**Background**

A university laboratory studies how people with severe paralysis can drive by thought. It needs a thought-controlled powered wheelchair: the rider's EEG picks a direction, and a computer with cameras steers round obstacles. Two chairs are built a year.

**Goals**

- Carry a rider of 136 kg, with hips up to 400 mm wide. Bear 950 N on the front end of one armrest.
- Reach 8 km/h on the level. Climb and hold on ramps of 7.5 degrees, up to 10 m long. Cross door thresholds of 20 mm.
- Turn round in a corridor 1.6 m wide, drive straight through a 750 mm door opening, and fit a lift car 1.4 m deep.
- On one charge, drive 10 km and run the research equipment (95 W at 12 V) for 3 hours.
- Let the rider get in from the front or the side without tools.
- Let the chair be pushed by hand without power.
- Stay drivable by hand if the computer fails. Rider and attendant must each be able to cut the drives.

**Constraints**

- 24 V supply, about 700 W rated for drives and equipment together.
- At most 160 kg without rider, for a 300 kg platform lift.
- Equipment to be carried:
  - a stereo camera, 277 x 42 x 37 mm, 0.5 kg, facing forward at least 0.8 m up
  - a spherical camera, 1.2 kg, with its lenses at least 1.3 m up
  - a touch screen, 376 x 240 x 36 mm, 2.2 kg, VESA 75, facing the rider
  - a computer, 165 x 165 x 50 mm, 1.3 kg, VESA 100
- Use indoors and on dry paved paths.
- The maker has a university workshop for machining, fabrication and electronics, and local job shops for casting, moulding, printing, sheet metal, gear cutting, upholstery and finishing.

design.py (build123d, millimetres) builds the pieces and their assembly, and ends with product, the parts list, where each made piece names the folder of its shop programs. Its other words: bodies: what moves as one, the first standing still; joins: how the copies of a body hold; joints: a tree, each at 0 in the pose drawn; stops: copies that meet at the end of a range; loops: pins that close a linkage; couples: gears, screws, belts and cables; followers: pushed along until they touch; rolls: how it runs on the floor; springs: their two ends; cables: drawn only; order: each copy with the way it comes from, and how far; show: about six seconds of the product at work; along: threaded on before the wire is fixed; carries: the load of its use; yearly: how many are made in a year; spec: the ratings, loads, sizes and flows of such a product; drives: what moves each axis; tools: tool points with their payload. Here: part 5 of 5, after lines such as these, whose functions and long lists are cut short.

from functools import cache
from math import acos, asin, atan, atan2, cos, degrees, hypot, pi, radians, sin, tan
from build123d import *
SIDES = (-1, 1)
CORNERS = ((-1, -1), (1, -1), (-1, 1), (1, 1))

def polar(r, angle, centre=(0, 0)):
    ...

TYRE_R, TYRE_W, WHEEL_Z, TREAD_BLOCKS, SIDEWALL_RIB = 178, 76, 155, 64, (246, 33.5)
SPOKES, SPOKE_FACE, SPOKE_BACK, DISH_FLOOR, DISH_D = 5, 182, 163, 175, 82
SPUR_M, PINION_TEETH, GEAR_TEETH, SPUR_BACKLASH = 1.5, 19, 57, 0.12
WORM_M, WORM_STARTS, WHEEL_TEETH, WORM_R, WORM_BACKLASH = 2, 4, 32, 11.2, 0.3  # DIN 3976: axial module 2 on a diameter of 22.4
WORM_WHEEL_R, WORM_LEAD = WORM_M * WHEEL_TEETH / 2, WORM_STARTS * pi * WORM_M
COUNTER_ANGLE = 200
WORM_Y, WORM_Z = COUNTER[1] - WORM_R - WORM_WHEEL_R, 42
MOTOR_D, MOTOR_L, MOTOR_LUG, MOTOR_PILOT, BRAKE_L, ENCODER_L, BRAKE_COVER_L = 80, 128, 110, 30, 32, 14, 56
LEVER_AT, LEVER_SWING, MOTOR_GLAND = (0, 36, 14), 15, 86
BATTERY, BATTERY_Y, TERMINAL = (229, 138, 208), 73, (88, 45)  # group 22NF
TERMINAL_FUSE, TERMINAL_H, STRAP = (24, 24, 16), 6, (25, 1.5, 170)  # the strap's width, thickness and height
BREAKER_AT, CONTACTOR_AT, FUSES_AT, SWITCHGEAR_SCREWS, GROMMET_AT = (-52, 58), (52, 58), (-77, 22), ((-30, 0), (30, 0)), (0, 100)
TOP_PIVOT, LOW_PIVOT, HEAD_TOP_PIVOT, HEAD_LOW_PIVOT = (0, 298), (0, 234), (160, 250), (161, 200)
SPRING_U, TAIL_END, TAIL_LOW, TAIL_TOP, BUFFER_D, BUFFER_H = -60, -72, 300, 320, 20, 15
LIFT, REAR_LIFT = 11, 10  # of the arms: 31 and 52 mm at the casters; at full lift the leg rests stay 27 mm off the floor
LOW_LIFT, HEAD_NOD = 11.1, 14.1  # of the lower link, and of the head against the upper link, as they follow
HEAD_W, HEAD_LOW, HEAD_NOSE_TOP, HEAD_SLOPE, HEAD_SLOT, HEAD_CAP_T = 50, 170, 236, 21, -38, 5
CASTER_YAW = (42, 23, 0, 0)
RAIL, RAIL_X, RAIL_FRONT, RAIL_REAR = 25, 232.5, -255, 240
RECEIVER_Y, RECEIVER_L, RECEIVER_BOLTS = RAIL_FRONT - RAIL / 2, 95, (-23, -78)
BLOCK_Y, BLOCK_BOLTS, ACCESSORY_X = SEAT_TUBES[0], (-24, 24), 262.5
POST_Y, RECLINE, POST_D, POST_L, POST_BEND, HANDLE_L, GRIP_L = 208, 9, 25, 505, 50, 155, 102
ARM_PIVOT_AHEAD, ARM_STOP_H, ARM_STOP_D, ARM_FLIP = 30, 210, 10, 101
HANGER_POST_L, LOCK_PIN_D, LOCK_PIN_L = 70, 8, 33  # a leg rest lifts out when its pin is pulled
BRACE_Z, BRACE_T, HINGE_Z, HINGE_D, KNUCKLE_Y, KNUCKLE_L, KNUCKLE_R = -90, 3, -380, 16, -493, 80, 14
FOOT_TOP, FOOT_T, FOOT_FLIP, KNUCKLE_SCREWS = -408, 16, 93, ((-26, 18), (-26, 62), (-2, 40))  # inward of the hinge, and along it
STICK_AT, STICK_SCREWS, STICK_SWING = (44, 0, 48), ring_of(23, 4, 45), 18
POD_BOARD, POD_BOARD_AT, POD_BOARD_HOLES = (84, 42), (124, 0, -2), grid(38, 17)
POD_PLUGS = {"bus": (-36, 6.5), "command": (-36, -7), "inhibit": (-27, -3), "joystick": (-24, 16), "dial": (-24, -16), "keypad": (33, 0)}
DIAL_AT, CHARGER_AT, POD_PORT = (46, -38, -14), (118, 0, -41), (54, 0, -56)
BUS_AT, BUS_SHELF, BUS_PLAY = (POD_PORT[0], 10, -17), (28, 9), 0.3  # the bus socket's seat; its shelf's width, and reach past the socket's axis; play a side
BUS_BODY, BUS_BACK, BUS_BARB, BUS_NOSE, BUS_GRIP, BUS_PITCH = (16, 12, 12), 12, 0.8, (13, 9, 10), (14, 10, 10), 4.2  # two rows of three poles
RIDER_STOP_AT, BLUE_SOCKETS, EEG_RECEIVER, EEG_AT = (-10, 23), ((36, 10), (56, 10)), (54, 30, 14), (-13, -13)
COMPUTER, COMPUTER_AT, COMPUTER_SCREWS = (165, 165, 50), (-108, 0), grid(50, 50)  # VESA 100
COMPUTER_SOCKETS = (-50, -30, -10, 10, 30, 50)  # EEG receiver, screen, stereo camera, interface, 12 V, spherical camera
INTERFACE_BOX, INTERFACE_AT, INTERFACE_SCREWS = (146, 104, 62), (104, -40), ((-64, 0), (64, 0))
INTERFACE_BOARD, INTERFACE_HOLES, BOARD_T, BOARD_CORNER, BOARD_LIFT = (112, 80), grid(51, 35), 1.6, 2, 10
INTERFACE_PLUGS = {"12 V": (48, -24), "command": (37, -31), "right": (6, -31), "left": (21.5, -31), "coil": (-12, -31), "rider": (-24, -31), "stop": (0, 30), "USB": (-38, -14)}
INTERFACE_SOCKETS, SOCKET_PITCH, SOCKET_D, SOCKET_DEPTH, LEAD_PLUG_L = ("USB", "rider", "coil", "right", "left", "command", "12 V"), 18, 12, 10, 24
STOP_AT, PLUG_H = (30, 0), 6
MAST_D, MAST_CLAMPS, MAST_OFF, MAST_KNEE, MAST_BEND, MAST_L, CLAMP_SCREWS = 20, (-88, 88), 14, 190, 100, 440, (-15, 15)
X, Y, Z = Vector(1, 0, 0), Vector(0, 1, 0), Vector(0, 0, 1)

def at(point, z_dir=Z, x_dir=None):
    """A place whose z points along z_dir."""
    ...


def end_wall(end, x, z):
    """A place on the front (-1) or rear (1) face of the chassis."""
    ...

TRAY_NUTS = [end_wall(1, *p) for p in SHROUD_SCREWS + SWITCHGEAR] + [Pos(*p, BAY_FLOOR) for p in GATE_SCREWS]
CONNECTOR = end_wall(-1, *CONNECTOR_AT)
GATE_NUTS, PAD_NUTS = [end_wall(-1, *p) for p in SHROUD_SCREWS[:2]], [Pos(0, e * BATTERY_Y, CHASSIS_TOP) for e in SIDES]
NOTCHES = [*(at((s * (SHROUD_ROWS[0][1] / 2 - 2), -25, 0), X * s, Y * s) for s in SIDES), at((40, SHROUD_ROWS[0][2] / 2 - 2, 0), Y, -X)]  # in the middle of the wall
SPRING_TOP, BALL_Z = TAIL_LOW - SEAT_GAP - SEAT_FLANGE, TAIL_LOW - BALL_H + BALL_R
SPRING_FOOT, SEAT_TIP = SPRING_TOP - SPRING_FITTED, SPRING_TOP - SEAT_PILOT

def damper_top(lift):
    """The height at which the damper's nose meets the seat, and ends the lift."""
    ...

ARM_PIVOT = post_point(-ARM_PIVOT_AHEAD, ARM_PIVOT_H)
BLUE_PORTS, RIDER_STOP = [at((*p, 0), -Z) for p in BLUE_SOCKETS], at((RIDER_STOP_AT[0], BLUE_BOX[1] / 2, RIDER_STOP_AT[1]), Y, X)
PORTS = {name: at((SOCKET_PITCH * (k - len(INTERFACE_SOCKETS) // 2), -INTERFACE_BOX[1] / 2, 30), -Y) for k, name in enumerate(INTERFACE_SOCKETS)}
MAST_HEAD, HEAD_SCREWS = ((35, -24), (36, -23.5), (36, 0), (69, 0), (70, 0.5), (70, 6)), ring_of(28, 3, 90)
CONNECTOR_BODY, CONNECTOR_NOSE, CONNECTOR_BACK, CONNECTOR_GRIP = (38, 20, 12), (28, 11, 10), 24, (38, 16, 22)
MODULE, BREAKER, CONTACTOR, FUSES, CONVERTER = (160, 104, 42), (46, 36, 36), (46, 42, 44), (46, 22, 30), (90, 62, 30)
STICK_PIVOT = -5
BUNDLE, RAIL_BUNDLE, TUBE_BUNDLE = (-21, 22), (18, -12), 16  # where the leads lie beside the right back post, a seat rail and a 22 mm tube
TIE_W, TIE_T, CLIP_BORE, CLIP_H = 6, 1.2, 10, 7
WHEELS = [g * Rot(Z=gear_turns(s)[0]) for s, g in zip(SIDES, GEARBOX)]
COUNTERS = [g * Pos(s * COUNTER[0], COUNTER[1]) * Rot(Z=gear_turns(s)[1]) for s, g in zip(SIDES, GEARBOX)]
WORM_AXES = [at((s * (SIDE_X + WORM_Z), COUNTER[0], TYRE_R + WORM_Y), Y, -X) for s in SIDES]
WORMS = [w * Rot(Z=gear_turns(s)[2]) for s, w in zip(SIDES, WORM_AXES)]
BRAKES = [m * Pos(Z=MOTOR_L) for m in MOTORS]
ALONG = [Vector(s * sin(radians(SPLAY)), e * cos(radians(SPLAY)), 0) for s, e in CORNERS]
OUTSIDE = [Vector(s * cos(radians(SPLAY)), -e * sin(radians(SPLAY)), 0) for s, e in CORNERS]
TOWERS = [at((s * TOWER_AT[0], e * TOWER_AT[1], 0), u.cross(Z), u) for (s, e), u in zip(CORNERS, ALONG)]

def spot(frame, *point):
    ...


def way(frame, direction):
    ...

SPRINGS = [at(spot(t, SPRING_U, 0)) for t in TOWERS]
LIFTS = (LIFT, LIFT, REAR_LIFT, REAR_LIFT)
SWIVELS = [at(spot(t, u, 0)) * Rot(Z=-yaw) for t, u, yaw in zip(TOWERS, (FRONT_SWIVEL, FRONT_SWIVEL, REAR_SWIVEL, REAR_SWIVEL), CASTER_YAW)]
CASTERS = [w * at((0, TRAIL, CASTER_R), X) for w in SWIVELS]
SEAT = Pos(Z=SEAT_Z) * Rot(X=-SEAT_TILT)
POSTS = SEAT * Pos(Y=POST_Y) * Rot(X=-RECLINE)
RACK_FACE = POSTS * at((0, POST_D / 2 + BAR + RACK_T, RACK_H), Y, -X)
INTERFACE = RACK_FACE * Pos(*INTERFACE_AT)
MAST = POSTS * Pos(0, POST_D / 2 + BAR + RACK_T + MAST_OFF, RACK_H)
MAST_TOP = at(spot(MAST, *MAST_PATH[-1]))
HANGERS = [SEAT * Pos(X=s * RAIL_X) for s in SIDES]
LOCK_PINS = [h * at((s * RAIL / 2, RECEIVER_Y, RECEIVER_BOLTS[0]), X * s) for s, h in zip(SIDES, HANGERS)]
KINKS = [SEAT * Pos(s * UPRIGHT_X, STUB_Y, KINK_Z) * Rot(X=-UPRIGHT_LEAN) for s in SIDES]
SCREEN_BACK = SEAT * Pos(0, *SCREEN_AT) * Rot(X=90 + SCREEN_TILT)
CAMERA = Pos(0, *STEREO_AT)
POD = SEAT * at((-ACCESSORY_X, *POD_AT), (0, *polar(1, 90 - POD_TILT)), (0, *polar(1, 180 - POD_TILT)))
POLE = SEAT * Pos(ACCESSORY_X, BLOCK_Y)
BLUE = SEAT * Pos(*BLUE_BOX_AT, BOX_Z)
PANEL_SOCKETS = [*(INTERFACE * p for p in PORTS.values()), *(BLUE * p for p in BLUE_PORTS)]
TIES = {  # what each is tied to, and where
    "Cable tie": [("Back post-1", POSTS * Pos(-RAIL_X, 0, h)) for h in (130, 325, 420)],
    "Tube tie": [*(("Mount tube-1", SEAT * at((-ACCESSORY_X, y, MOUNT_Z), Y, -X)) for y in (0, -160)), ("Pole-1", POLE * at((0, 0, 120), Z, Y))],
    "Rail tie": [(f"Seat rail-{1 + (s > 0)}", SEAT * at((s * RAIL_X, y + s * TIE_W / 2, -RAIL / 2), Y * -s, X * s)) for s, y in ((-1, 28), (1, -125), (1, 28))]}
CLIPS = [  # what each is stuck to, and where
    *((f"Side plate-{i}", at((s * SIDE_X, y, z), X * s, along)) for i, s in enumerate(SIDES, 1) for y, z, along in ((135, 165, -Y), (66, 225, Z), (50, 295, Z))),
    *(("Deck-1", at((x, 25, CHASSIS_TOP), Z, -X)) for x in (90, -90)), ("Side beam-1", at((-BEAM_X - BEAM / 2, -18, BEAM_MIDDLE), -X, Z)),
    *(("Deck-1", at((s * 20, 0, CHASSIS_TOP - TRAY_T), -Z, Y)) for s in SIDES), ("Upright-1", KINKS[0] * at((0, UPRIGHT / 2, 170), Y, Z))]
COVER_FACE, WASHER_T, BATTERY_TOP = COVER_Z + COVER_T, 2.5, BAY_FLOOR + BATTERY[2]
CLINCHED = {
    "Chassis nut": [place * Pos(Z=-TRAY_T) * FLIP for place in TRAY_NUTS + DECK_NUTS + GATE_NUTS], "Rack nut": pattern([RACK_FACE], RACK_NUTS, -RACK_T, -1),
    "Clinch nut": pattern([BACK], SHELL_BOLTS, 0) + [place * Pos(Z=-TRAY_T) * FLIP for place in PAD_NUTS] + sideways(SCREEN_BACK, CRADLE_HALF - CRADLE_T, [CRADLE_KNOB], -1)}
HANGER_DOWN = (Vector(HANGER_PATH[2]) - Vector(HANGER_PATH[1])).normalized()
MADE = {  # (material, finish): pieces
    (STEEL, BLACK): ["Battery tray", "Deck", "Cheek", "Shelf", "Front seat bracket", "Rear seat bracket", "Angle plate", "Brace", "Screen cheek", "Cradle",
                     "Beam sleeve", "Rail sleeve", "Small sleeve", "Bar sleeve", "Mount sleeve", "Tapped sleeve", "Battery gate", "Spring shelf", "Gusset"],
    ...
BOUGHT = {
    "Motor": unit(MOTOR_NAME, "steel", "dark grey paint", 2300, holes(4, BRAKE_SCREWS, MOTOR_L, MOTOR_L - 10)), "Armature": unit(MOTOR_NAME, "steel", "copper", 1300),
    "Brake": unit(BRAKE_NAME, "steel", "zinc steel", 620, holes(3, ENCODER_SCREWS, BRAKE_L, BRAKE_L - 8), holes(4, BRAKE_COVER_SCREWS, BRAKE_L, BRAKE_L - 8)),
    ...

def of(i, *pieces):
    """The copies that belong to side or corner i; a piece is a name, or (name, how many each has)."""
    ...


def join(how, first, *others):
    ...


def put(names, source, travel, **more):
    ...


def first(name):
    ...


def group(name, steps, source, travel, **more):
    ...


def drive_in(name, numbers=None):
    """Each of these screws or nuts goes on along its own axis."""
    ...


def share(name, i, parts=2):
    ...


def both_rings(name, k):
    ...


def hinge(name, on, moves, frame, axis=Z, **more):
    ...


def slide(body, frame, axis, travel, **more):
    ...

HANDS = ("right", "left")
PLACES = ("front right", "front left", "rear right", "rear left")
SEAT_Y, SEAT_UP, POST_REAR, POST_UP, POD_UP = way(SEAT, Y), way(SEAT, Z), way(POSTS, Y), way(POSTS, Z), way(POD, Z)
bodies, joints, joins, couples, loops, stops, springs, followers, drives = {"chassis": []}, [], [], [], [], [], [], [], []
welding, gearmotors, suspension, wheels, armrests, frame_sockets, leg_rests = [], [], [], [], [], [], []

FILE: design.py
for i, (s, hand) in enumerate(zip(SIDES, HANDS), 1):
    case, cover, plate, out = f"{hand.title()} gear case-1", f"{hand.title()} gear cover-1", f"{hand.title()} footplate-1", X * s
    wheel, counter, rotor, armrest, leg_rest, lock = (f"{hand} {body}" for body in ("wheel", "countershaft", "rotor", "armrest", "leg rest", "lock pin"))
    bodies[wheel] = of(i, "Axle", "Output gear", "Gear key", "Axle bearing inner", "Axle tail bearing inner", "Axle sleeve", "Hub", "Hub key", "Wheel washer", "Wheel nut", "Rim", "Rim ring", "Tyre",
                       ("Ring screw", SPOKES), ("Rim bolt", SPOKES))
    bodies[counter] = of(i, "Pinion shaft", "Worm wheel", "Worm wheel key", "Pinion bearing inner", "Counter bearing inner")
    bodies[rotor] = of(i, "Worm", "Worm nut", "Thrust bearing inner", "Worm bearing inner", "Coupling", "Armature", "Brake disc", "Code wheel")
    bodies[f"{hand} brake lever"] = of(i, "Brake lever")
    bodies[armrest] = [*of(i, "Arm tube", "Arm plate", "Arm boss", "Arm pad", "Side panel", ("Panel screw", 3)), *of(i + 4, ("Small sleeve", 2)), *of(i, ("Rail plug", 3))[:2]]
    bodies[leg_rest] = of(i, "Hanger", "Hanger post", "Brace", "Hinge pin", ("Hanger plug", 2), "Wave washer", "Hinge washer", "Hinge screw")
    bodies[lock] = of(i, "Lock pin")
    bodies[f"{hand} footplate"] = [plate, *of(i, "Knuckle", ("Knuckle screw", 3))]
    joints += [hinge(wheel, "chassis", wheel, at(spot(WHEELS[i - 1], 0, 0, WHEEL_Z)), X), hinge(counter, "chassis", counter, at(COUNTERS[i - 1].position), X),
               hinge(rotor, "chassis", rotor, WORM_AXES[i - 1]),
               hinge(f"{hand} brake release", "chassis", f"{hand} brake lever", BRAKES[i - 1] * Pos(*LEVER_AT), -X, range=[0, LEVER_SWING], holds_by=of(i, "Brake", "Brake lever")),
               # For a transfer the armrest is flipped up, the pin pulled, and the leg rest lifted out and carried forward; let go, it drops back
               hinge(armrest, "chassis", armrest, SEAT * Pos(s * ACCESSORY_X, *ARM_PIVOT), -X, range=[0, ARM_FLIP], holds_by=[f"Wave washer-{i + 2}", f"Arm boss-{i}"]),
               slide(lock, LOCK_PINS[i - 1], Z, LOCK_PIN_L + 2, loose=True),
               slide(leg_rest, HANGERS[i - 1] * Pos(Y=RECEIVER_Y), Z, HANGER_POST_L - 10, comes_out=True, holds_by="hand"),
               hinge(f"{hand} footplate", leg_rest, f"{hand} footplate", HANGERS[i - 1] * Pos(0, KNUCKLE_Y, HINGE_Z), Y * s, range=[0, FOOT_FLIP], holds_by=of(i, "Wave washer", "Knuckle"))]
    stops += [{"joint": f"{hand} footplate", "at": angle, "between": [plate, f"Hanger-{i}"]} for angle in (0, FOOT_FLIP)]
    stops += [{"joint": armrest, "at": 0, "between": of(i, "Arm plate", "Arm stop")}, {"joint": armrest, "at": ARM_FLIP, "between": of(i, "Arm pad", "Back post")},
              {"joint": leg_rest, "at": 0, "between": of(i, "Hanger post", "Receiver")}]
    couples += [{"follows": counter, "drive": wheel, "ratio": -GEAR_TEETH / PINION_TEETH, "between": of(i, "Pinion shaft", "Output gear")},
                {"follows": rotor, "drive": counter, "ratio": -WHEEL_TEETH / WORM_STARTS, "between": of(i, "Worm", "Worm wheel"), "starts": WORM_STARTS}]
    # 0.84 Nm rated and 3.1 Nm at the module's limit of 55 A, times 24, at 80% efficiency; 3430 rpm / 24 = 143 rpm; with the rider, 7.5 degrees ask 36 Nm
    drives.append({"joint": wheel, "by": of(i, "Motor", "Armature"), "rated": 16, "peak": 60, "speed": 858, "brake": True})
    joins += [*join("press", case, *of(i, "Axle tail bearing outer", "Pinion bearing outer", "Worm seal", ("Dowel", 2)), *of(i + 2, ("Dowel", 2))), [*of(i, "Brake cover", "Port grommet"), "snap"],
              *join("press", cover, *of(i, "Axle bearing outer", "Counter bearing outer", "Axle seal")),
              *join("press", *of(i, "Axle", "Axle bearing inner", "Axle tail bearing inner")), *join("press", *of(i, "Pinion shaft", "Pinion bearing inner", "Counter bearing inner")),
              *join("press", *of(i, "Worm", "Thrust bearing inner", "Worm bearing inner")),
              *join("press", *of(i, "Armature", "Brake disc", "Code wheel")),
              # MIG seams
              *join("weld", f"Side plate-{i}", "Battery tray-1", "Deck-1", "Cross tube-1", "Cross tube-2"), *join("weld", f"Side beam-{i}", "Cross tube-1", "Cross tube-2", "End beam-1", "End beam-2"),
              *join("weld", f"Seat rail-{i}", f"Receiver-{i}", *of(1, ("Seat tube", 3))), *join("weld", *of(i, "Hanger", "Hanger post", "Brace", "Hinge pin")),
              *join("weld", *of(i, "Upright", "Upright stub", "Screen cheek"), "Crossbar-1"), *join("weld", *of(i, "Arm tube", "Arm plate", "Arm boss")),
              *join("weld", *of(i, "Back post", "Arm lug", "Arm stop"), *of(1, ("Back bar", 2))), *join("weld", *of(i, "Arm lug", "Arm pivot")), *join("weld", *of(i, "Gusset", "Seat rail", "Receiver")),
              # Brazed by torch
              *join("solder", *of(i, "Side beam", ("Beam sleeve", 4))), *join("solder", *of(i, "Seat rail", ("Rail sleeve", 4), ("Small sleeve", 2))),
              *join("solder", f"Socket-{i}", *of(i + 2, ("Small sleeve", 2))), *join("solder", f"Arm tube-{i}", *of(i + 4, ("Small sleeve", 2))), [f"Receiver-{i}", f"Small sleeve-{i + 12}", "solder"],
              *join("solder", f"Back post-{i}", *of(i + 4, ("Rail sleeve", 2))), *join("solder", *of(i, "Back bar", ("Bar sleeve", 2), ("Tapped sleeve", 2))),
              ["Crossbar-1", f"Bar sleeve-{i + 4}", "solder"], ["Mount tube-1", f"Mount sleeve-{i}", "solder"], [f"Upright stub-{i}", f"Tapped sleeve-{i + 4}", "solder"],
              # Pushed on or in
              *join("press", *of(i, "Side beam", ("Beam plug", 2))), *join("press", *of(i, "Hanger", ("Hanger plug", 2))), *join("press", *of(i, "Upright", "Upright plug")),
              *join("press", *of(i, "Back post", "Grip")), *join("press", *of(i, "Back bar", ("Bar plug", 2))), *join("press", *of(i, "Tyre", "Rim", "Rim ring")),
              *([f"{tube}-{i}", plug, "press"] for tube, plug in zip(("Seat rail", "Arm tube", "Arm tube", "Socket"), of(i, "Seat rail plug", ("Rail plug", 3)))),
              *join("sew", "Back cover-1", *of(i, "Side piping", "Bolster piping", "Front piping")),
              ["Seat pan-1", f"Hook-and-loop tape-{i}", "glue"], ["Cushion base-1", f"Hook-and-loop tape-{i}", "sew"]]
    gearmotors += [*group(f"{hand} gearmotor", [
        first(case),
        # The bearings are pressed onto the shafts; case and cover, warmed to 80 C, slide over them. The gears are packed with grease for life
        *group(f"{hand} gear train", [
            first(f"Axle-{i}"), put(f"Gear key-{i}", way(WHEELS[i - 1], X), 10), put(f"Output gear-{i}", -out, 45), put(both_rings("Axle tail bearing", i), -out, 12), put(both_rings("Axle bearing", i), out, 130),
            *group(f"{hand} countershaft", [first(f"Pinion shaft-{i}"), put(f"Worm wheel key-{i}", way(COUNTERS[i - 1], X), 10), put(f"Worm wheel-{i}", out, 40),
                                            put(both_rings("Pinion bearing", i), -out, 10), put(both_rings("Counter bearing", i), out, 12)], (0, *polar(1, COUNTER_ANGLE)), 30)], out, 65),
        *group(f"{hand} worm", [first(f"Worm-{i}"), put(both_rings("Thrust bearing", i), -Y, 22), *share("Worm nut", i)], -Y, 130, lead=WORM_LEAD, at=list(WORMS[i - 1].position)),
        # From the motor's end, with the worm's nose on the anvil, the tail bearing is pressed on by its inner ring; the seal follows it
        put(both_rings("Worm bearing", i), Y, 85), put(f"Worm seal-{i}", Y, 75),
        *group(f"{hand} worm cap", [first(f"Worm cap-{i}"), put(f"Worm cap ring-{i}", Y, 8)], -Y, 18), *share("Cap screw", i), put(of(i, ("Dowel", 2)), out, 12), put(f"Gasket-{i}", out, 130),
        *group(f"{hand} cover", [first(cover), put(f"Axle seal-{i}", out, 10)], out, 130),
        *share("Cover screw", i), put(f"Coupling-{i}", Y, 60), put(f"Motor adapter-{i}", Y, 10), *share("Adapter screw", i), put(of(i, "Motor", "Armature"), Y, 50), *share("Tie bolt", i),
        put(of(i, "Brake", "Brake disc", "Brake lever"), Y, 50), *share("Brake screw", i), put(of(i, "Encoder", "Code wheel"), Y, 15), *share("Encoder screw", i),
        put(f"Brake cover-{i}", Y, 62), *share("Brake cover screw", i), put(f"Port grommet-{i}", Y, 10), put(f"Release switch-{i}", Y, 20), *share("Switch screw", i),
        put(of(i + 2, ("Dowel", 2)), -out, 14)], out, 100), *share("Mount bolt", i)]
    wheels += [put(f"Axle sleeve-{i}", out, 112), put(f"Hub key-{i}", way(WHEELS[i - 1], X), 10), put(f"Hub-{i}", out, 72), put(f"Wheel washer-{i}", out, 22), *share("Wheel nut", i),
               *group(f"{hand} wheel", [first(f"Rim-{i}"), put(f"Tyre-{i}", -out, 70), put(f"Rim ring-{i}", -out, 30), *share("Ring screw", i)], out, 80), *share("Rim bolt", i)]
    armrests += [*group(armrest, [first(f"Arm tube-{i}"), put(of(i + 4, ("Small sleeve", 2)), SEAT_UP, 30), put(f"Arm plate-{i}", -out, 10), put(f"Arm boss-{i}", SEAT_UP, 10),
                                  put(f"Rail plug-{3 * i - 2}", -SEAT_Y, 12), put(f"Rail plug-{3 * i - 1}", SEAT_Y, 12), put(f"Side panel-{i}", -out, 10), *share("Panel screw", i)], out, 40),
                 put(f"Wave washer-{i + 2}", out, 5), put(f"Hinge washer-{i + 2}", out, 5), *share("Hinge screw", i + 2, 4), put(f"Arm pad-{i}", SEAT_UP, 20)]
    frame_sockets += [*group(f"{hand} socket", [first(f"Socket plate-{i}"), put(f"Socket-{i}", -out, 10), put(of(i + 2, ("Small sleeve", 2)), -out, 30),
                                                put(f"Rail plug-{3 * i}", -SEAT_UP, 12), *share("Socket bolt", i)], -out, 20), *share("Hanger bolt", i), *share("Plate bolt", i)]
    leg_rests += [{"group": leg_rest, "steps": [first(f"Hanger-{i}"), put(f"Brace-{i}", SEAT_Y, 15), put(f"Hanger post-{i}", -SEAT_UP, 30), put(f"Hinge pin-{i}", -SEAT_Y, 40),
                                                put(f"Hanger plug-{2 * i - 1}", SEAT_Y, 10), put(f"Hanger plug-{2 * i}", way(SEAT, HANGER_DOWN), 10),
                                                *group(f"{hand} footplate", [first(plate), put(f"Knuckle-{i}", SEAT_UP, 10), *share("Knuckle screw", i)], -SEAT_Y, 85),
                                                put(f"Wave washer-{i}", -SEAT_Y, 5), put(f"Hinge washer-{i}", -SEAT_Y, 5), *share("Hinge screw", i, 4)]},
                  {"put": [f"@{leg_rest}"], "path": [list(SEAT_UP * (HANGER_POST_L + 3)), list(SEAT_Y * -250)]}, put(f"Lock pin-{i}", out, 40)]

for c, place in enumerate(PLACES, 1):
    front, tower, along, outside, swivel = c <= 2, TOWERS[c - 1], ALONG[c - 1], OUTSIDE[c - 1], SWIVELS[c - 1]
    arm, fork, caster, axle = f"{place} arm", f"{place} fork", f"{place} caster", way(CASTERS[c - 1], Z)
    lever, housing = (f"Upper link-{c}", f"Caster head-{c}") if front else (f"Rear arm-{c - 2}",) * 2
    carrier, cap = (f"{place} head", f"Head cap-{c}") if front else (arm, f"Stem plug-{c - 2}")
    lift, damper = LIFTS[c - 1], f"{place} damper"
    stroke = round(SEAT_TIP - damper_top(lift), 2)
    bodies[arm], bodies[damper] = [lever, *of(c, "Ball stud", ("Bush", 2))], of(c, "Damper rod", "Spring seat")
    bodies[carrier] = bodies.get(carrier, []) + [*of(c, ("Stem bearing outer", 2)), cap]
    bodies[fork] = of(c, "Fork crown", ("Fork leg", 2), "Stem", "Stem collar", "Stem spacer", "Stem nut", "Hub spacer", "Caster bolt", "Caster nut", ("Stem bearing inner", 2), ("Caster bearing inner", 2), ("Fork spacer", 2))
    bodies[caster] = of(c, "Caster tyre", ("Caster hub", 2), ("Caster bearing outer", 2))
    joints += [hinge(arm, "chassis", arm, tower * Pos(*TOP_PIVOT), range=[0, lift], holds_by="load"), slide(damper, SPRINGS[c - 1] * Pos(Z=SEAT_TIP), -Z, stroke)]
    followers.append({"joint": damper, "between": of(c, "Spring seat", "Ball stud"), "toward": -1})
    stops += [{"joint": arm, "at": 0, "between": [lever, f"Buffer-{c}"]}, {"joint": arm, "at": lift, "between": of(c, "Ball stud", "Spring seat")},
              {"joint": damper, "at": stroke, "between": of(c, "Spring seat", "Damper")}]
    springs.append({"copy": f"Spring-{c}", "from": ["chassis", list(spot(tower, SPRING_U, SPRING_FOOT))], "to": [damper, list(spot(tower, SPRING_U, SPRING_TOP))]})
    bushed = {c: lever}
    if front:
        lower = f"{place} lower link"
        bushed |= {c + 4: f"Lower link-{c}", c + 6: lever, c + 8: f"Lower link-{c}"}
        bodies[arm] += of(c + 6, ("Bush", 2))
        bodies[lower] = [f"Lower link-{c}", *of(c + 4, ("Bush", 2)), *of(c + 8, ("Bush", 2))]
        bodies[carrier] += [housing, *of(c, "Head cap ring", ("Head cap screw", 2)), *of(c + 6, "Pivot pin", "Pivot clip"), *of(c + 8, "Pivot pin", "Pivot clip")]
        joints += [hinge(lower, "chassis", lower, tower * Pos(*LOW_PIVOT), range=[0, LOW_LIFT]), hinge(carrier, arm, carrier, tower * Pos(*HEAD_TOP_PIVOT), range=[-HEAD_NOD, 0])]
        loops.append({"between": [lower, carrier], "at": list(spot(tower, *HEAD_LOW_PIVOT)), "axis": list(way(tower, Z))})
    joints += [hinge(f"{place} swivel", carrier, fork, swivel * Pos(Z=HEAD_LOW)), hinge(caster, fork, caster, CASTERS[c - 1])]
    joins += [*(j for k, bar in bushed.items() for j in join("press", bar, *of(k, ("Bush", 2)))), *join("press", housing, *of(c, ("Stem bearing outer", 2))),
              *(join("press", f"Head cap ring-{c}", housing, cap) if front else join("press", housing, cap)),
              *([hub, outer, "press"] for hub, outer in zip(of(c, ("Caster hub", 2)), of(c, ("Caster bearing outer", 2)))), *join("press", *of(c, "Caster tyre", ("Caster hub", 2))),
              *join("weld", *of(c, "Fork crown", ("Fork leg", 2))), [lever, f"Ball stud-{c}", "press"],
              *(j for shelf in of(c, "Spring shelf", "Shelf") for j in join("weld", shelf, f"Side plate-{2 - c % 2}", *of(c, ("Cheek", 2))))]
    welding += group(f"{place} tower", [first(f"Spring shelf-{c}"), put(of(c, ("Cheek", 2)), Z, 10), put(f"Shelf-{c}", Z, 10)], X * CORNERS[c - 1][0], 120)
    pin = lambda k: [put(f"Pivot pin-{k}", outside, 58), put(f"Pivot clip-{k}", along, 14)]
    bushes = lambda *pivots: [put([f"Bush-{2 * k - 1}" for k in pivots], outside, 15), put([f"Bush-{2 * k}" for k in pivots], -outside, 15)]
    castor = [put(both_rings("Stem bearing", 2 * c - 1), -Z, 12), put(f"Stem spacer-{c}", Z, 80), put(both_rings("Stem bearing", 2 * c), Z, 60),
              *group(fork, [first(f"Fork crown-{c}"), put(f"Fork leg-{2 * c - 1}", -axle, 10), put(f"Fork leg-{2 * c}", axle, 10), put(f"Stem-{c}", -Z, 80),
                            *group(caster, [first(f"Caster tyre-{c}"), put(f"Caster hub-{2 * c - 1}", axle, 30), put(f"Caster hub-{2 * c}", -axle, 30), put(both_rings("Caster bearing", 2 * c - 1), axle, 15),
                                            put(f"Hub spacer-{c}", -axle, 45), put(both_rings("Caster bearing", 2 * c), -axle, 15),
                                            put(f"Fork spacer-{2 * c - 1}", axle, 10), put(f"Fork spacer-{2 * c}", -axle, 10)], -Z, 100),
                            *share("Caster bolt", c, 4), *share("Caster nut", c, 4), put(f"Stem collar-{c}", Z, 70)], -Z, 65),
              put(f"Stem nut-{c}", Z, 50), *(group(f"{place} cap", [first(cap), put(f"Head cap ring-{c}", -Z, 8)], Z, 30) + share("Head cap screw", c) if front else [put(cap, Z, 30)])]
    # Each arm is pinned over its slack spring, with the post lying on the shelf; the damper is screwed up through both, and the post then wound up it
    suspension += [{"put": [f"Buffer-{c}"], "path": [[0, 0, -14], list(along * 110)]}, *share("Buffer nut", c, 4),
                   *group(arm, [first(lever), *(bushes(c, c + 6) if front else bushes(c) + castor), put(f"Ball stud-{c}", -Z, 14),
                                put(f"Spring seat-{c}", -Z, 14), put(f"Spring-{c}", -Z, 20), put(f"Spring post-{c}", -Z, 20)], along, 110),
                   *pin(c), put(of(c, "Damper", "Damper rod"), -Z, 90), put(f"Damper nut-{c}", -Z, 20)]
    if front:
        suspension += [*group(lower, [first(f"Lower link-{c}"), *bushes(c + 4, c + 8)], along, 45), *pin(c + 4), *group(carrier, [first(housing), *castor], along, 60), *pin(c + 6), *pin(c + 8)]

bodies["left armrest"] += of(1, ("Pad screw", 2))
bodies["right armrest"] += [
    *of(1, "Mount tube", ("Mount spacer", 2), ("Mount sleeve", 2), ("Mount screw", 2), ("Tube tie", 2), "Rod clamp", "Control rod", "Rod washer", "Rod screw", "Pod bottom", "Pod top", ("Pod screw", 4),
        "Control board", ("Board screw", 4), "Joystick", ("Stick screw", 4), "Keypad", "Speed potentiometer", "Potentiometer nut", "Charger socket", "Bus socket", "Bus plug"),
    "Round plug-2", "Set screw-4", "Star knob-2", "Port grommet-3"]
bodies |= {"stick": ["Stick-1"], "speed dial": ["Speed spindle-1", "Speed dial-1"]}
joints += [{**hinge("joystick", "right armrest", "stick", POD * Pos(*STICK_AT) * Pos(Z=STICK_PIVOT)), "type": "ball", "range": [-STICK_SWING, STICK_SWING], "holds_by": ["Joystick-1", "Stick-1"]},
           hinge("speed dial", "right armrest", "speed dial", POD * at(DIAL_AT, -Y), range=[-135, 135], holds_by=["Speed potentiometer-1", "Speed spindle-1"])]
CHASSIS_NUTS = of(1, ("Chassis nut", len(CLINCHED["Chassis nut"])))
TRAY_CLINCHED, DECK_CLINCHED, GATE_CLINCHED = CHASSIS_NUTS[:len(TRAY_NUTS)], CHASSIS_NUTS[len(TRAY_NUTS):-len(GATE_NUTS)], CHASSIS_NUTS[-len(GATE_NUTS):]
SOCKETS, LEAD_PLUGS = (of(1, (name, len(PANEL_SOCKETS))) for name in ("Panel socket", "Lead plug"))
joins += [["Battery tray-1", "Deck-1", "weld"], ["Battery frame-1", "Battery tray-1", "rests"], ["Battery tray-1", "Bay grommet-1", "snap"], *join("press", "Back shell-1", *of(1, ("Clinch nut", 4))),
          *join("glue", "Back shell-1", "Back foam-1", "Back cover-1"), ["Cushion base-1", "Cushion cover-1", "sew"], ["Cushion base-1", "Cushion foam-1", "glue"],
          *join("press", "Battery tray-1", *TRAY_CLINCHED), *join("press", "Deck-1", *DECK_CLINCHED, "Clinch nut-5", "Clinch nut-6"), *join("press", "Cradle-1", "Clinch nut-7", "Clinch nut-8"),
          *join("press", "Rack-1", *of(1, ("Rack nut", 4))), ["Pod bottom-1", "Port grommet-3", "snap"], ["Back cover-1", "Top piping-1", "sew"],
          *join("press", "Battery gate-1", *GATE_CLINCHED), ["Battery socket-1", "Battery plug-1", "press"], *join("tie", "Battery strap-1", "Battery-1", "Battery-2"),
          *join("tie", "Chest strap-1", *of(1, ("Back post", 2))),
          *join("glue", "Rear shroud-1", *of(1, ("Shroud grommet", len(NOTCHES)))), *([*of(k, "Battery", "Battery pad"), "glue"] for k in (1, 2)),
          *join("glue", "Stereo camera-1", *of(1, ("Lens", 3))),  # the lenses come fitted in the camera
          ["Pod top-1", "Keypad-1", "glue"], ["Speed spindle-1", "Speed dial-1", "press"],
          ["Pod bottom-1", "Bus socket-1", "snap"], ["Bus socket-1", "Bus plug-1", "press"],
          ["Pole-1", "Round plug-1", "press"], ["Mount tube-1", "Round plug-2", "press"],
          ["Pod bottom-1", "Charger socket-1", "snap"], *join("snap", "Interface box-1", *SOCKETS[:len(PORTS)]), *join("snap", "Blue box-1", *SOCKETS[len(PORTS):]),
          *([socket, plug, "press"] for socket, plug in zip(SOCKETS, LEAD_PLUGS)), *([host, f"Cable clip-{k}", "glue"] for k, (host, _) in enumerate(CLIPS, 1)),
          *([host, f"{name}-{k}", "tie"] for name, places in TIES.items() for k, (host, _) in enumerate(places, 1))]

order = [
    first("Battery tray-1"), put(TRAY_CLINCHED[:-2], -Y, 10), put(TRAY_CLINCHED[-2:], -Z, 10),
    *group("deck", [first("Deck-1"), put(DECK_CLINCHED, Y, 10), put(["Clinch nut-5", "Clinch nut-6"], -Z, 10)], Z, 30), put("Side plate-1", -X, 20), put("Side plate-2", X, 20), *welding,
    put(of(1, ("Cross tube", 2)), Z, 20), put("Side beam-1", -X, 20), put("Side beam-2", X, 20), put(of(1, ("End beam", 2)), Z, 40),
    put(of(1, ("Beam sleeve", 4)), -X, 35), put(of(2, ("Beam sleeve", 4)), X, 35), put(["Beam plug-1", "Beam plug-3"], -Y, 12), put(["Beam plug-2", "Beam plug-4"], Y, 12),
    *(put(f"Cable clip-{k}", way(place, Z), 10) for k, (_, place) in enumerate(CLIPS[:9], 1)), {"put": ["Cable clip-10", "Cable clip-11"], "path": [[0, 0, -40], [0, -200, 0]]},
    *suspension, *gearmotors,
    put(["Power module-1", "Breaker-1", "Contactor-1", "Fuse block-1", "Bay grommet-1"], Y, 20), *drive_in("Switchgear screw"),
    put("Battery socket-1", -Y, 30), *drive_in("Connector screw"),
    # The batteries are fused and wired to their plug on the bench; with front shroud and gate off and their screws backed out, they slide in and out as one pack
    *group("battery pack", [first("Battery frame-1"), put(of(1, ("Battery", 2)), Z, 10), put(of(1, ("Battery pad", 2), ("Terminal fuse", 2)), Z, 10), *drive_in("Terminal screw"),
                            {"put": ["Battery strap-1"], "in_place": "tied"}], -Y, 330),
    *(step for k in (1, 2) for step in group(f"battery screw {k}", [first(f"Battery screw-{k}"), put(f"Jam nut-{k}", -Z, 60)], Z, 55)),
    *group("gate", [first("Battery gate-1"), put(GATE_CLINCHED, Y, 10)], -Y, 35), *drive_in("Gate screw"), put("Battery plug-1", -Y, 15), put("Front shroud-1", -Y, 45),
    *group("rear shroud", [first("Rear shroud-1"), put(of(1, ("Shroud grommet", len(NOTCHES))), -Y, 30)], Y, 65), *drive_in("Shroud screw"),
    put(["Front seat bracket-1", "Rear seat bracket-1"], -X, 20), put(["Front seat bracket-2", "Rear seat bracket-2"], X, 20), *drive_in("Beam bolt"), *drive_in("Beam nut"), *wheels,
    *group("seat frame", [first("Seat rail-1"), put(of(1, ("Seat tube", 3)), X, 20), put("Seat rail-2", X, 20), put(of(1, ("Receiver", 2)), -SEAT_Y, 20),
                          put(of(1, ("Gusset", 2)), -SEAT_UP, 20), put("Small sleeve-13", -X, 30), put("Small sleeve-14", X, 30),
                          put(of(1, ("Rail sleeve", 4), ("Small sleeve", 2)), -X, 30), put(of(2, ("Rail sleeve", 4), ("Small sleeve", 2)), X, 30), put(of(1, ("Seat rail plug", 2)), SEAT_Y, 12),
                          put("Rail block-1", -X, 10), put("Rail block-2", X, 10), *drive_in("Block bolt"), put("Angle plate-1", -X, 10), put("Angle plate-2", X, 10),
                          *group("back frame", [first("Back post-1"), put(of(1, ("Back bar", 2)), POST_REAR, 20), put("Back post-2", -POST_REAR, 20),
                                                put(of(5, ("Rail sleeve", 2)), -X, 30), put(of(6, ("Rail sleeve", 2)), X, 30), put(of(1, ("Arm lug", 2)), -POST_REAR, 10),
                                                put(of(1, "Arm pivot", "Arm stop"), -X, 35), put(of(2, "Arm pivot", "Arm stop"), X, 35),
                                                put(of(1, ("Bar sleeve", 4), ("Tapped sleeve", 4)), POST_REAR, 25),
                                                put(["Bar plug-1", "Bar plug-3"], -X, 12), put(["Bar plug-2", "Bar plug-4"], X, 12)], POST_UP, 20),
                          *drive_in("Angle bolt"), *drive_in("Angle nut"), put(of(1, ("Grip", 2)), POST_REAR, GRIP_L + 5)], SEAT_UP, 60),
    *drive_in("Rail bolt"), *drive_in("Rail nut"), *armrests, *drive_in("Pad screw"), *frame_sockets,
    put("Seat pan-1", SEAT_UP, 20), *drive_in("Pan screw"), put(of(1, ("Hook-and-loop tape", 2)), SEAT_UP, 10),
    *group("cushion", [first("Cushion base-1"), put("Cushion foam-1", SEAT_UP, 20), put("Cushion cover-1", SEAT_UP, 110)], SEAT_UP, 20),
    *group("backrest", [first("Back shell-1"), put(of(1, ("Clinch nut", 4)), -POST_REAR, 10), put("Back foam-1", -POST_REAR, 20), put("Back cover-1", -POST_REAR, 180),
                        put(["Side piping-1", "Bolster piping-1"], -X, 20), put(["Side piping-2", "Bolster piping-2"], X, 20),
                        put(of(1, ("Front piping", 2), "Top piping"), -POST_REAR, 20)], -POST_REAR, 60), *drive_in("Shell bolt"),
    put("Lap belt-1", (SEAT_UP - SEAT_Y).normalized(), 30), *drive_in("Belt bolt"), *drive_in("Belt nut"), {"put": ["Chest strap-1"], "in_place": "tied"},
    *group("rack", [first("Rack-1"), put(of(1, ("Rack nut", 4)), -POST_REAR, 10),
                    put(["Computer-1", "Converter-1", "Interface box-1", "Mast clamp-1", "Mast clamp-2"], POST_REAR, 20), *drive_in("Computer screw"), *drive_in("Rack screw"), *drive_in("Clamp screw"),
                    put(SOCKETS[:len(PORTS)], -POST_UP, 14), put("Interface board-1", POST_REAR, 60), *drive_in("Board screw", range(5, 9)),
                    *group("interface lid", [first("Interface lid-1"), put("Stop button-1", POST_REAR, 32), put("Button nut-1", -POST_REAR, 30)], POST_REAR, 35), *share("Lid screw", 1)], POST_REAR, 30), *drive_in("Rack bolt"),
    *group("mast", [first("Mast-1"), *group("camera head", [first("Mast head-1"), put("Spherical camera-1", Z, 10), *drive_in("Head screw")], Z, 30), *drive_in("Set screw", [3])], POST_UP, 220),
    *drive_in("Set screw", [1, 2]),
    put(of(1, ("Mount spacer", 2)), -X, 30), *group("mount tube", [first("Mount tube-1"), put(of(1, ("Mount sleeve", 2)), SEAT_UP, 25), put("Round plug-2", SEAT_Y, 10)], -X, 30), *drive_in("Mount screw"), put("Rod clamp-1", -SEAT_Y, 35), *drive_in("Set screw", [4]),
    *group("hand control", [first("Pod bottom-1"), put(["Charger socket-1", "Port grommet-3"], -POD_UP, 25),
                            {"put": ["Speed potentiometer-1", "Speed spindle-1"], "path": [list(X * 22), list(POD_UP * 30)]},
                            put("Potentiometer nut-1", -X, 12), put("Speed dial-1", -X, 12), put("Control board-1", POD_UP, 20), *drive_in("Board screw", range(1, 5)),
                            # The bus cable is threaded up through grommet and shelf before its crimped contacts are clicked into the socket
                            put("Bus socket-1", POD_UP, 35), put("Bus plug-1", POD_UP, 20),
                            put("Control rod-1", -SEAT_UP, 30), put("Rod washer-1", SEAT_UP, 25), *drive_in("Rod screw", [1]),
                            *group("pod top", [first("Pod top-1"), put(["Joystick-1", "Stick-1"], POD_UP, 35), *drive_in("Stick screw"), put("Keypad-1", POD_UP, 10)], POD_UP, 20), *drive_in("Pod screw")], SEAT_UP, 190),
    put("Star knob-2", -X, 14),
    put("Pole-1", SEAT_UP, 30), put("Round plug-1", -SEAT_UP, 10), put("Pole collar-1", SEAT_UP, 20), put("Stalk-1", SEAT_UP, 75), *drive_in("Set screw", [5, 6, 7]), put("Blue box-1", SEAT_UP, 15),
    put(SOCKETS[len(PORTS):], -SEAT_UP, 14), put("Rod washer-2", SEAT_UP, 45), *drive_in("Rod screw", [2]), put("EEG receiver-1", SEAT_UP, 45), *drive_in("Board screw", [9, 10]),
    put("Button nut-2", SEAT_UP, 40), put("Stop button-2", SEAT_Y, 32), put("Blue lid-1", SEAT_UP, 10), *share("Lid screw", 2),
    *group("front frame", [first("Upright stub-1"), put("Upright-1", SEAT_UP, 20), put("Crossbar-1", X, 20), put("Upright-2", X, 20), put("Upright stub-2", -SEAT_UP, 20),
                           put("Screen cheek-1", -X, 10), put("Screen cheek-2", X, 10), put(of(3, ("Tapped sleeve", 2)), -SEAT_Y, 25), put(of(3, ("Bar sleeve", 2)), -Z, 25),
                           put(of(1, ("Upright plug", 2)), way(KINKS[0], Z), 12), put(of(1, ("Camera spacer", 2)), Z, 10),
                           *group("stereo camera", [first("Stereo camera-1"), put(of(1, ("Lens", 3)), -Y, 6)], Z, 10), *drive_in("Camera screw"),
                           *group("screen", [first("Cradle-1"), put("Clinch nut-7", X, 10), put("Clinch nut-8", -X, 10), put("Screen-1", way(SCREEN_BACK, -Z), 10), *drive_in("Screen screw")], way(SCREEN_BACK, Y), 80),
                           put(of(1, ("Friction washer", 2)), way(SCREEN_BACK, Y), 70), *drive_in("Tilt screw"), put("Star knob-1", X, 14),
                           put(f"Cable clip-{len(CLIPS)}", way(KINKS[0], Y), 10)], SEAT_UP, 95),
    put(of(1, ("Upright pin", 2)), -SEAT_Y, 20),  # undone by hand, they let the front frame lift out for the rider to get in
    put(LEAD_PLUGS[:len(PORTS)], -POST_UP, 12), put(LEAD_PLUGS[len(PORTS):], -SEAT_UP, 12), {"put": of(1, *((name, len(places)) for name, places in TIES.items())), "in_place": "tied"},
    *leg_rests]


def run(frame, *points, body="chassis"):
    return [(body, spot(frame, *p)) for p in points]


def on_arm(frame, *points):
    return run(frame, *points, body="right armrest")


def clipped(*numbers, aside=0):
    """Through these cable clips."""
    return [p for k in numbers for p in run(CLIPS[k - 1][1], (-8, aside, CLIP_H), (8, aside, CLIP_H))]


def lead(diameter, finish, *runs):
    """A cable in a smooth curve through the points of these runs."""
    carriers, points = zip(*(p for part in runs for p in part))
    legs = [(b - a).normalized() for a, b in zip(points, points[1:])]
    heading = [legs[0], *((a + b).normalized() for a, b in zip(legs, legs[1:])), legs[-1]]
    return {"d": diameter, "finish": finish, "through": [[body, [round(v, 1) for v in p], [round(v, 3) for v in h]] for body, p, h in zip(carriers, points, heading)]}


def coil(turns, radius):
    """The coiled length of the screen's cable, which sags under the right armrest; the stereo camera's lead runs inside it."""
    steps = [k / (6 * turns) for k in range(6 * turns + 1)]
    return run(SEAT, *((-268 + radius * sin(2 * pi * turns * t), 175 - 250 * t, 193 - 15 * sin(pi * t) + radius * cos(2 * pi * turns * t)) for t in steps))


def from_computer(socket, low):
    x = COMPUTER_AT[0] + COMPUTER_SOCKETS[socket]
    return run(RACK_FACE, (x, -COMPUTER[1] / 2 - 8, 25), (x, low + 22, 25))


def to_interface(name):
    """Up into its plug under the interface box."""
    return run(INTERFACE * PORTS[name], (0, 0, LEAD_PLUG_L + 14), (0, 0, LEAD_PLUG_L))


def inside_interface(name):
    """From a panel socket to its plug on the board."""
    x, back, (plug_x, plug_y) = PORTS[name].position.X, SOCKET_DEPTH - INTERFACE_BOX[1] / 2, INTERFACE_PLUGS[name]
    return run(INTERFACE, (x, back, 30), ((x + 2 * plug_x) / 3, (back + 2 * plug_y) / 3, 27), (plug_x, plug_y, BOARD_LIFT + BOARD_T + PLUG_H))

def from_blue_box(port, aside):
    """Down the pole and along the left seat rail, under their ties."""
    x, z = RAIL_X + RAIL_BUNDLE[0], RAIL_BUNDLE[1] - RAIL / 2 + aside
    return (run(BLUE * BLUE_PORTS[port], (0, 0, LEAD_PLUG_L), (0, 0, LEAD_PLUG_L + 15)) + run(POLE, (aside, 23, 165), (aside, TUBE_BUNDLE, 135), (aside, TUBE_BUNDLE, 110), (aside, 18, 50))
            + run(SEAT, (258 + aside, -176, 10), (x, -145, z), (x, -115, z), (x, 20, z), (x, 100, z), (257 + aside, 135, aside)) + run(POSTS, (264 + aside, -24, 90), (256, 24, 124 + aside)))


def on_pod_board(plug):
    return POD_BOARD_AT[0] + POD_PLUGS[plug][0], POD_PLUGS[plug][1], POD_BOARD_AT[2] + BOARD_T + PLUG_H


def into_pod(side):
    """Up through the hand control's floor."""
    return on_arm(POD, (50, side, -82), (POD_PORT[0], side, POD_PORT[2]))


def spare_loop(x, top):
    """Up the right back post under the ties, and down again to the armrest, which it leaves slack to flip."""
    x += BUNDLE[0] - RAIL_X
    return run(POSTS, *((x, BUNDLE[1], h) for h in (115, 200, 320, 425)), (x, 42, top), (x, 62, 415), (x - 4, 58, 330), (x - 28, 36, 262))


# Rails
#   24 V, 80 A: two 12 V 55 Ah batteries in series, each with a 100 A fuse on its post, through the battery plug, the breaker and the contactor to the power module (16 mm2)
#   24 V, from the breaker to the fuse block: 10 A to the converter, 10 A from the charger, 1 A to the stop circuit (1.5 mm2, two cores each)
#   12 V, 10 A: the converter, to the computer (60 W), the interface board and, through the computer, screen and cameras (33 W)
#   5 V, 0.5 A: the interface board's regulator, to both encoders; 5 V, 0.2 A: the control board's, to joystick, dial and keypad
# Loads
#   Motors, 55 A peak each: the power module's two 90 A bridges, by the motor leads (6 mm2)
#   Brakes, 0.3 A each: the power module's brake outputs, by the brake leads; they close at 0 V
#   Release switches: each in series with its brake's coil; a lever set to freewheel opens the circuit, and the power module then refuses to drive
#   Encoders: the interface board's J3 and J4, by the two pale leads beside the seat
#   Contactor coil, 0.2 A: in series with the attendant's stop button (J6) and the rider's (J7), so that either cuts both drives and closes the brakes
#   Hand control, 0.25 A: the power module's bus, on four cores of 0.22 mm2 through poles 1, 2, 4 and 5 of the bus plug to the control board's J1;
#     the interface board's DAC steers it by the pale command lead while the watchdog relay holds.
#     When the computer is off or hangs, the relay drops, the chair stops, and the joystick alone drives it.
#     The command lead is screened, and has the only five-pole plug on either board
#   Charger, 8 A: a pair of its own (1.5 mm2) from the charger socket's pins 1 and 2, through poles 3 and 6 of the bus plug (12 A), and down the bus cable to the fuse block.
#     The sheath ends there, and only the four thin cores run on, uncut, to the power module's plug: the charge passes neither board nor module, and flows with the contactor open
#   Charger inhibit: one core from the charger socket's pin 3 to J6; the charger's plug ties it to the pair's minus
#   Screen, stereo camera, spherical camera, EEG receiver, interface board: the computer, one cable each
# Round plugs at the interface box and the blue box: each lead and socket has only its own poles wired, so that in a wrong socket no supply meets another
#   1 ground and screen; 2 and 3 the signal pair (USB data, an encoder's A and B, the command's X and Y); 4 5 V; 5 12 V; 6 and 7 the stop circuit; 8 the command's REMOTE
RED, DARK, PALE, WORLD = "red rubber", "black rubber", "#c8c0a8 rubber", Pos()
POST_TOP = BATTERY_TOP + TERMINAL_H
TERMINAL_Y = BATTERY_Y + TERMINAL[1]
FUSE_Y = TERMINAL_Y - TERMINAL_FUSE[1] / 2
BUS_IN, BUS_OUT = (POD * Pos(*BUS_AT) * Pos(Z=z) for z in (-BUS_BACK, BUS_BODY[2] + BUS_GRIP[2]))  # the backs of the bus socket and of its plug
FUSES_TOP = Pos(spot(end_wall(1, *FUSES_AT), 0, FUSES[1] / 2, FUSES[2] / 2))  # the charge pair's terminals on the fuse block
cables = [
    # Supply
    lead(7, RED, run(WORLD, (TERMINAL[0], -FUSE_Y, 299), (TERMINAL[0], -60, 300), (TERMINAL[0], 60, 298), (TERMINAL[0], TERMINAL_Y - 9, POST_TOP - 2))),
    lead(7, RED, run(WORLD, (-TERMINAL[0], FUSE_Y, 299), (-84, 40, 297), (-48, -80, 295), (-16, -146, 294), (-9, -167, 302), (-8, -175, 317.5))),
    lead(7, DARK, run(WORLD, (9 - TERMINAL[0], -TERMINAL_Y, POST_TOP - 2), (-50, -114, 302), (-18, -116, 304), (6, -144, 295), (8, -167, 302), (8, -175, 317.5))),
    lead(7, RED, run(CONNECTOR, (-7, 0, -CONNECTOR_BACK)), run(WORLD, (-18, -80, 331)), clipped(10),
         run(WORLD, (-19, 75, 329), (-6, 132, 314), (-6, 158, 313), (-22, 186, 320), (-52, 186, 316), (-64, 170, 295.5))),
    lead(7, RED, run(WORLD, (-40, 170, 295.5), (-26, 178, 306), (0, 192, 304), (26, 180, 309), (40, 170, 298.5))),
    lead(7, RED, run(WORLD, (64, 170, 298.5), (80, 176, 302), (97, 180, 293), (103, 178, 272), (90, 176, 247), (60, 172, 236), (24, 169, 238), (6, 168, 226.5))),
    lead(7, DARK, run(CONNECTOR, (7, 0, -CONNECTOR_BACK)), run(WORLD, (18, -80, 331)), clipped(11), run(WORLD, (19, 75, 329), (8, 125, 312), (6, 152, 308), (4, 176, 286), (-5, 168, 250), (-5, 168, 226.5))),
    lead(4, RED, run(WORLD, (-40, 170, 295.5), (-33, 183, 300), (-25, 192, 284), (-27, 191, 256), (-42, 180, 241), (-54, 174, 238))),
    lead(4, DARK, run(WORLD, (-8, 173, 226.5), (-15, 182, 235), (-38, 184, 232), (-54, 174, 228))),
    lead(4, DARK, run(WORLD, (-70, 180, 232), (-52, 194, 230), (10, 195, 236), (40, 180, 241), (48, 170, 247.5))),
    lead(6, DARK, run(WORLD, (-100, 166, 234), (-111, 165, 252), (-105, 163, 294), (-80, 163, 314), (-48, 163, 321), (-40, 164, 345), (-48, 186, 390), (-70, 215, 440)), run(POSTS, (-150, 48, 40), (-198, 46, 150)),
         run(RACK_FACE, (196, -40, 12), (192, 50, 12), (176, 78, 14), (155, 80, 15))),
    lead(4, DARK, run(WORLD, (52, 160, 289.5), (48, 158, 318), (10, 160, 333), (-22, 160, 328), (-28, 163, 346), (-36, 188, 392), (-56, 218, 442)), run(POSTS, (-85, 55, 60), (-86, 65, 125)), to_interface("coil")),
    lead(5, DARK, run(RACK_FACE, (65, 80, 15), (42, 76, 24), (20, 40, 34), (18, -60, 36), (0, -112, 34), (-50, -124, 28), (-72, -116, 25)), from_computer(4, -126)[::-1]),
    lead(4, DARK, run(RACK_FACE, (155, 46, 15), (176, 40, 18), (186, 10, 22), (188, -110, 28), (185, -138, 30), (170, -146, 30)), to_interface("12 V")),
    # Motors and brakes
    *(lead(10, DARK, run(WORLD, (s * 92, 168, 172), (s * 121, 163, 178), (s * 138, 161, 181), (s * 155, 158, 174), (s * 167, 155, WORM_Y + TYRE_R + 44))) for s in SIDES),
    *(lead(4, DARK, run(WORLD, (s * 92, 170, 183), (s * 120, 165, 193), (s * 136, 174, 195), (s * 146, 205, 197)), run(b, (s * 10, 80, 50), (s * 6, 66, 66), (s * 3, 52, 54), (s * 3, 51, 40))) for s, b in zip(SIDES, BRAKES)),
    *(lead(3, DARK, run(b, (s * -3, 51, 40), (s * -3, 51, 59), (s * -2.5, 38, 72), (s * -2.5, 25, 59), (s * -2.5, 25, BRAKE_L))) for s, b in zip(SIDES, BRAKES)),
    # Encoders: clipped to the chassis, clear of the wheels; the left lead crosses the deck
    *(lead(4, PALE, run(b, (s * 3, 20.5, BRAKE_L + ENCODER_L), (s * 1.5, 23.5, 54), (s * 3, 25, 62), (s * 18, 32, 76), (s * 34, 42, 60), (s * 35, 49, 0)), clipped(clip),
           run(WORLD, (s * 132, 85, 176)), clipped(clip + 1, clip + 2), crossing, run(WORLD, (-175, -14 + 2 * s, 333), (-210, -18 + 2 * s, 335)), clipped(9, aside=2.2 * s),
           run(SEAT, (-236, -12 + 2 * s, -62), (-250.5, 18, -25 - 2.2 * s), (-250.5, 38, -24 - 2.2 * s), (-252, 95 + 4 * s, 31), (-254, 140 + 4 * s, 84), (-262, 200, 120 - 3 * s)),
           run(POSTS, (-266, 30, 108 - 3 * s), (-225, 62, 110 - 3 * s), (-135 - 9 * s, 66, 125 + 3 * s)), to_interface(hand))
      for s, b, hand, clip, crossing in zip(SIDES, BRAKES, HANDS, (1, 4), (
          run(WORLD, (-138, 22, 326)), run(WORLD, (133, 40, 340), (120, 28, 355)) + clipped(7, 8) + run(WORLD, (-132, 18, 351))))),
    # Hand control: the four thin cores from the power module to the bus cable, the bus cable from the fuse block to the bus socket, and the thin cores on to J1
    lead(3, DARK, run(WORLD, (-26, 168, 226.5), (-29, 167, 236), (-38, 166, 244)), run(FUSES_TOP, (24, 0, 3), (10, 0, 2.5), (-1, 0, 1.5))),
    lead(6, DARK, run(FUSES_TOP, (-3, 0, 0), (-8, 0, 10), (-10, 0, 25)),
         run(WORLD, (-84, 161, 288), (-73, 157, 302), (-58, 156, 314), (-52, 157, 330), (-52, 163, 346), (-80, 190, 392), (-165, 228, 434)), run(POSTS, (-232, 44, 20), (-250, 28, 75)),
         spare_loop(-2.5, 446), on_arm(SEAT, (-281, 150, 226), (-278.5, 15, 222.5), (-278.5, -10, 222.5), (-278.5, -145, 222.5), (-278.5, -168, 223), (-284, -215, 250), (-282, -262, 262), (-272, -312, 262)), into_pod(2),
         on_arm(BUS_IN, (0, -8, -22), (0, -5, -11), (0, 0, 0))),
    lead(3, DARK, on_arm(BUS_OUT, (-BUS_PITCH / 2, 0, 0), (0, 0, 5), (5, 0, 9), (12, 0, 10.5), (21, -1, 10), (29, -2.5, 6.5)), on_arm(POD, on_pod_board("bus"))),
    lead(4, PALE, to_interface("command")[::-1], run(POSTS, (-160, 76, 128), (-205, 56, 84), (-240, 30, 88)), spare_loop(3.5, 440),
         on_arm(SEAT, (-280, 150, 219), (-278.5, 15, 217), (-278.5, -10, 217), (-286, -117, 212), (-290, -153, 237), (-290, -211, 268), (-290, -267, 268), (-292, -320, 237), (-292, -346, 199), (-290, -319, 174),
                (-286, -266, 178), (-284, -215, 176), (-288, -198, 190), (-294, -215, 202), (-296, -252, 196), (-286, -300, 224), (-274, -322, 256)), into_pod(-3),
         on_arm(POD, (50, -3, -18), (56, -3, 1), (74, -6, 9), on_pod_board("command"))),
    lead(3, DARK, on_arm(POD, (62, 8, 24), (76, 8, 22), (94, 13, 17), on_pod_board("joystick"))),
    lead(3, DARK, on_arm(POD, (46, -24, -14), (52, -14, -12), (72, -16, 4), (90, -17, 16), on_pod_board("dial"))),
    lead(2, DARK, on_arm(POD, (128, 0, 34), (128, 0, 22), (146, 0, 16), on_pod_board("keypad"))),
    # Charger socket: the charge pair to the bus plug, and the inhibit core to the board
    *(lead(2.3, colour, on_arm(POD, (CHARGER_AT[0], 3.5 + y, CHARGER_AT[2] + 22), (108, 4 + y, -13), (94, 6 + y, -13), (82, 8 + y, -11), (76, 9.5 + y, -3)),
           on_arm(BUS_OUT, (20.5, y, 1), (17.5, y, 5.5), (12, y, 7.5), (6.5, y, 5), (BUS_PITCH, y, 0))) for colour, y in ((RED, BUS_PITCH / 2), (DARK, -BUS_PITCH / 2))),
    lead(1.2, DARK, on_arm(POD, *((x, -1, z) for x, z in ((CHARGER_AT[0], CHARGER_AT[2] + 22), (108, -13), (92, -15), (74, -20), (61, -11), (62, 3), (75, 10))), on_pod_board("inhibit"))),
    # Computer
    lead(5, DARK, from_computer(1, -150), run(POSTS, (110, 60, 132), (-120, 52, 122), (-225, 48, 150), (-266, 22, 166)), run(SEAT, (-270, 200, 192)), coil(16, 9),
         run(SEAT, (-266, -100, 196), (-260, -170, 192), (-232, -226, 198), (-204, -260, 226)), clipped(12, aside=-2.2),
         run(SEAT, (-204, -228, 330), (-204, -216, 410)), run(SCREEN_BACK, (-210, 50, -44), (-213, 86, -30), (-196, 100, -18))),
    lead(4, PALE, from_computer(2, -142), run(POSTS, (95, 62, 141), (-120, 54, 131), (-225, 54, 158), (-272, 28, 178)), coil(1, 0),
         run(SEAT, (-260, -170, 186), (-230, -226, 192), (-199, -260, 223)), clipped(12, aside=2.6), run(SEAT, (-190, -230, 322)), run(CAMERA, (-160, 48, -8), (-118, 48, 8), (-110, 27, 10))),
    lead(4, DARK, from_computer(3, -134), run(RACK_FACE, (-75, -136, 27), (15, -148, 30), (40, -146, 30)), to_interface("USB")),
    lead(6, DARK, from_computer(5, -122), run(MAST, (46, 8, -122), (22, 2, -134), (2, 0, -120), (0, 0, -100), (0, 0, MAST_KNEE - 12)),
         run(MAST_TOP, (0, 0, 14 - MAST_L), (0, 0, MAST_HEAD[-1][1]))),
    lead(3, DARK, from_blue_box(1, 2), run(POSTS, (200, 56, 134)), from_computer(0, -146)[::-1]),
    lead(2.5, DARK, run(BLUE, (EEG_AT[0] + EEG_RECEIVER[0] / 2, -6, 20), (40, -3, 24), (53, 7, 21), (*BLUE_SOCKETS[1], SOCKET_DEPTH))),
    *(lead(2.5, DARK, inside_interface(name)) for name in INTERFACE_SOCKETS),
    # Stop buttons
    lead(4, DARK, from_blue_box(0, -2), run(POSTS, (200, 62, 118), (-35, 72, 122), (-62, 67, 136)), to_interface("rider")),
    *(lead(1.6, RED, run(BLUE, (RIDER_STOP_AT[0] + 11, 10 + 2 * s, RIDER_STOP_AT[1]), (22, 10 + 2 * s, 24), (33, 10 + 2 * s, 20), (BLUE_SOCKETS[0][0], BLUE_SOCKETS[0][1] + 2 * s, SOCKET_DEPTH))) for s in SIDES),
    *(lead(1.6, RED, run(INTERFACE, (STOP_AT[0] + 4 * s, STOP_AT[1], INTERFACE_BOX[2] - 28), (STOP_AT[0] + 4 * s - 4, 5, 25), (10 + 2 * s, 21, 26),
                         (INTERFACE_PLUGS["stop"][0] + 1.25 * s, INTERFACE_PLUGS["stop"][1], BOARD_LIFT + BOARD_T + PLUG_H))) for s in SIDES)]
RIDER_KG = 136
product = {
    "name": "Thought-controlled powered wheelchair",
    "yearly": 2,  # a university laboratory's prototype
    "pieces": {**{name: {"folder": name.lower().replace(" ", "_").replace("-", "_"), "material": material, "finish": finish} for (material, finish), names in MADE.items() for name in names}, **BOUGHT},
    "bodies": bodies, "joints": joints, "joins": joins, "couples": couples, "loops": loops, "stops": stops, "springs": springs, "followers": followers, "drives": drives, "cables": cables, "order": order,
    "rolls": {"along": [0, -1, 0], "wheels": [[f"{hand} wheel", f"Tyre-{i}"] for i, hand in enumerate(HANDS, 1)] + [[f"{place} caster", f"Caster tyre-{c}"] for c, place in enumerate(PLACES, 1)]},
    "tools": [{"on": "Seat pan-1", "at": list(spot(SEAT, 0, 0, 200)), "payload_kg": RIDER_KG}],  # the rider
    "carries": [{"on": ["Seat pan-1"], "newtons": round(RIDER_KG * 9.81)}],
    "show": [*({"move": {"right footplate": foot, "left footplate": foot, "left armrest": arm}, "seconds": 0.7} for foot, arm in ((90, ARM_FLIP), (0, 0))),
             {"move": {f"{place} swivel": yaw for place, yaw in zip(PLACES, CASTER_YAW[:2])}, "seconds": 0.5}, {"move": {"roll": 1200}, "seconds": 1.8},
             *({"move": {f"{place} arm": angle for place in PLACES[:2]}, "seconds": 0.4} for angle in (LIFT, 0)),
             {"move": {f"{place} swivel": yaw + 180 for place, yaw in zip(PLACES, CASTER_YAW)}, "seconds": 0.7}, {"move": {"roll": 0}, "seconds": 1.8}],
    "spec": {"grams": 128000, "volts": 24, "watts": 700}}
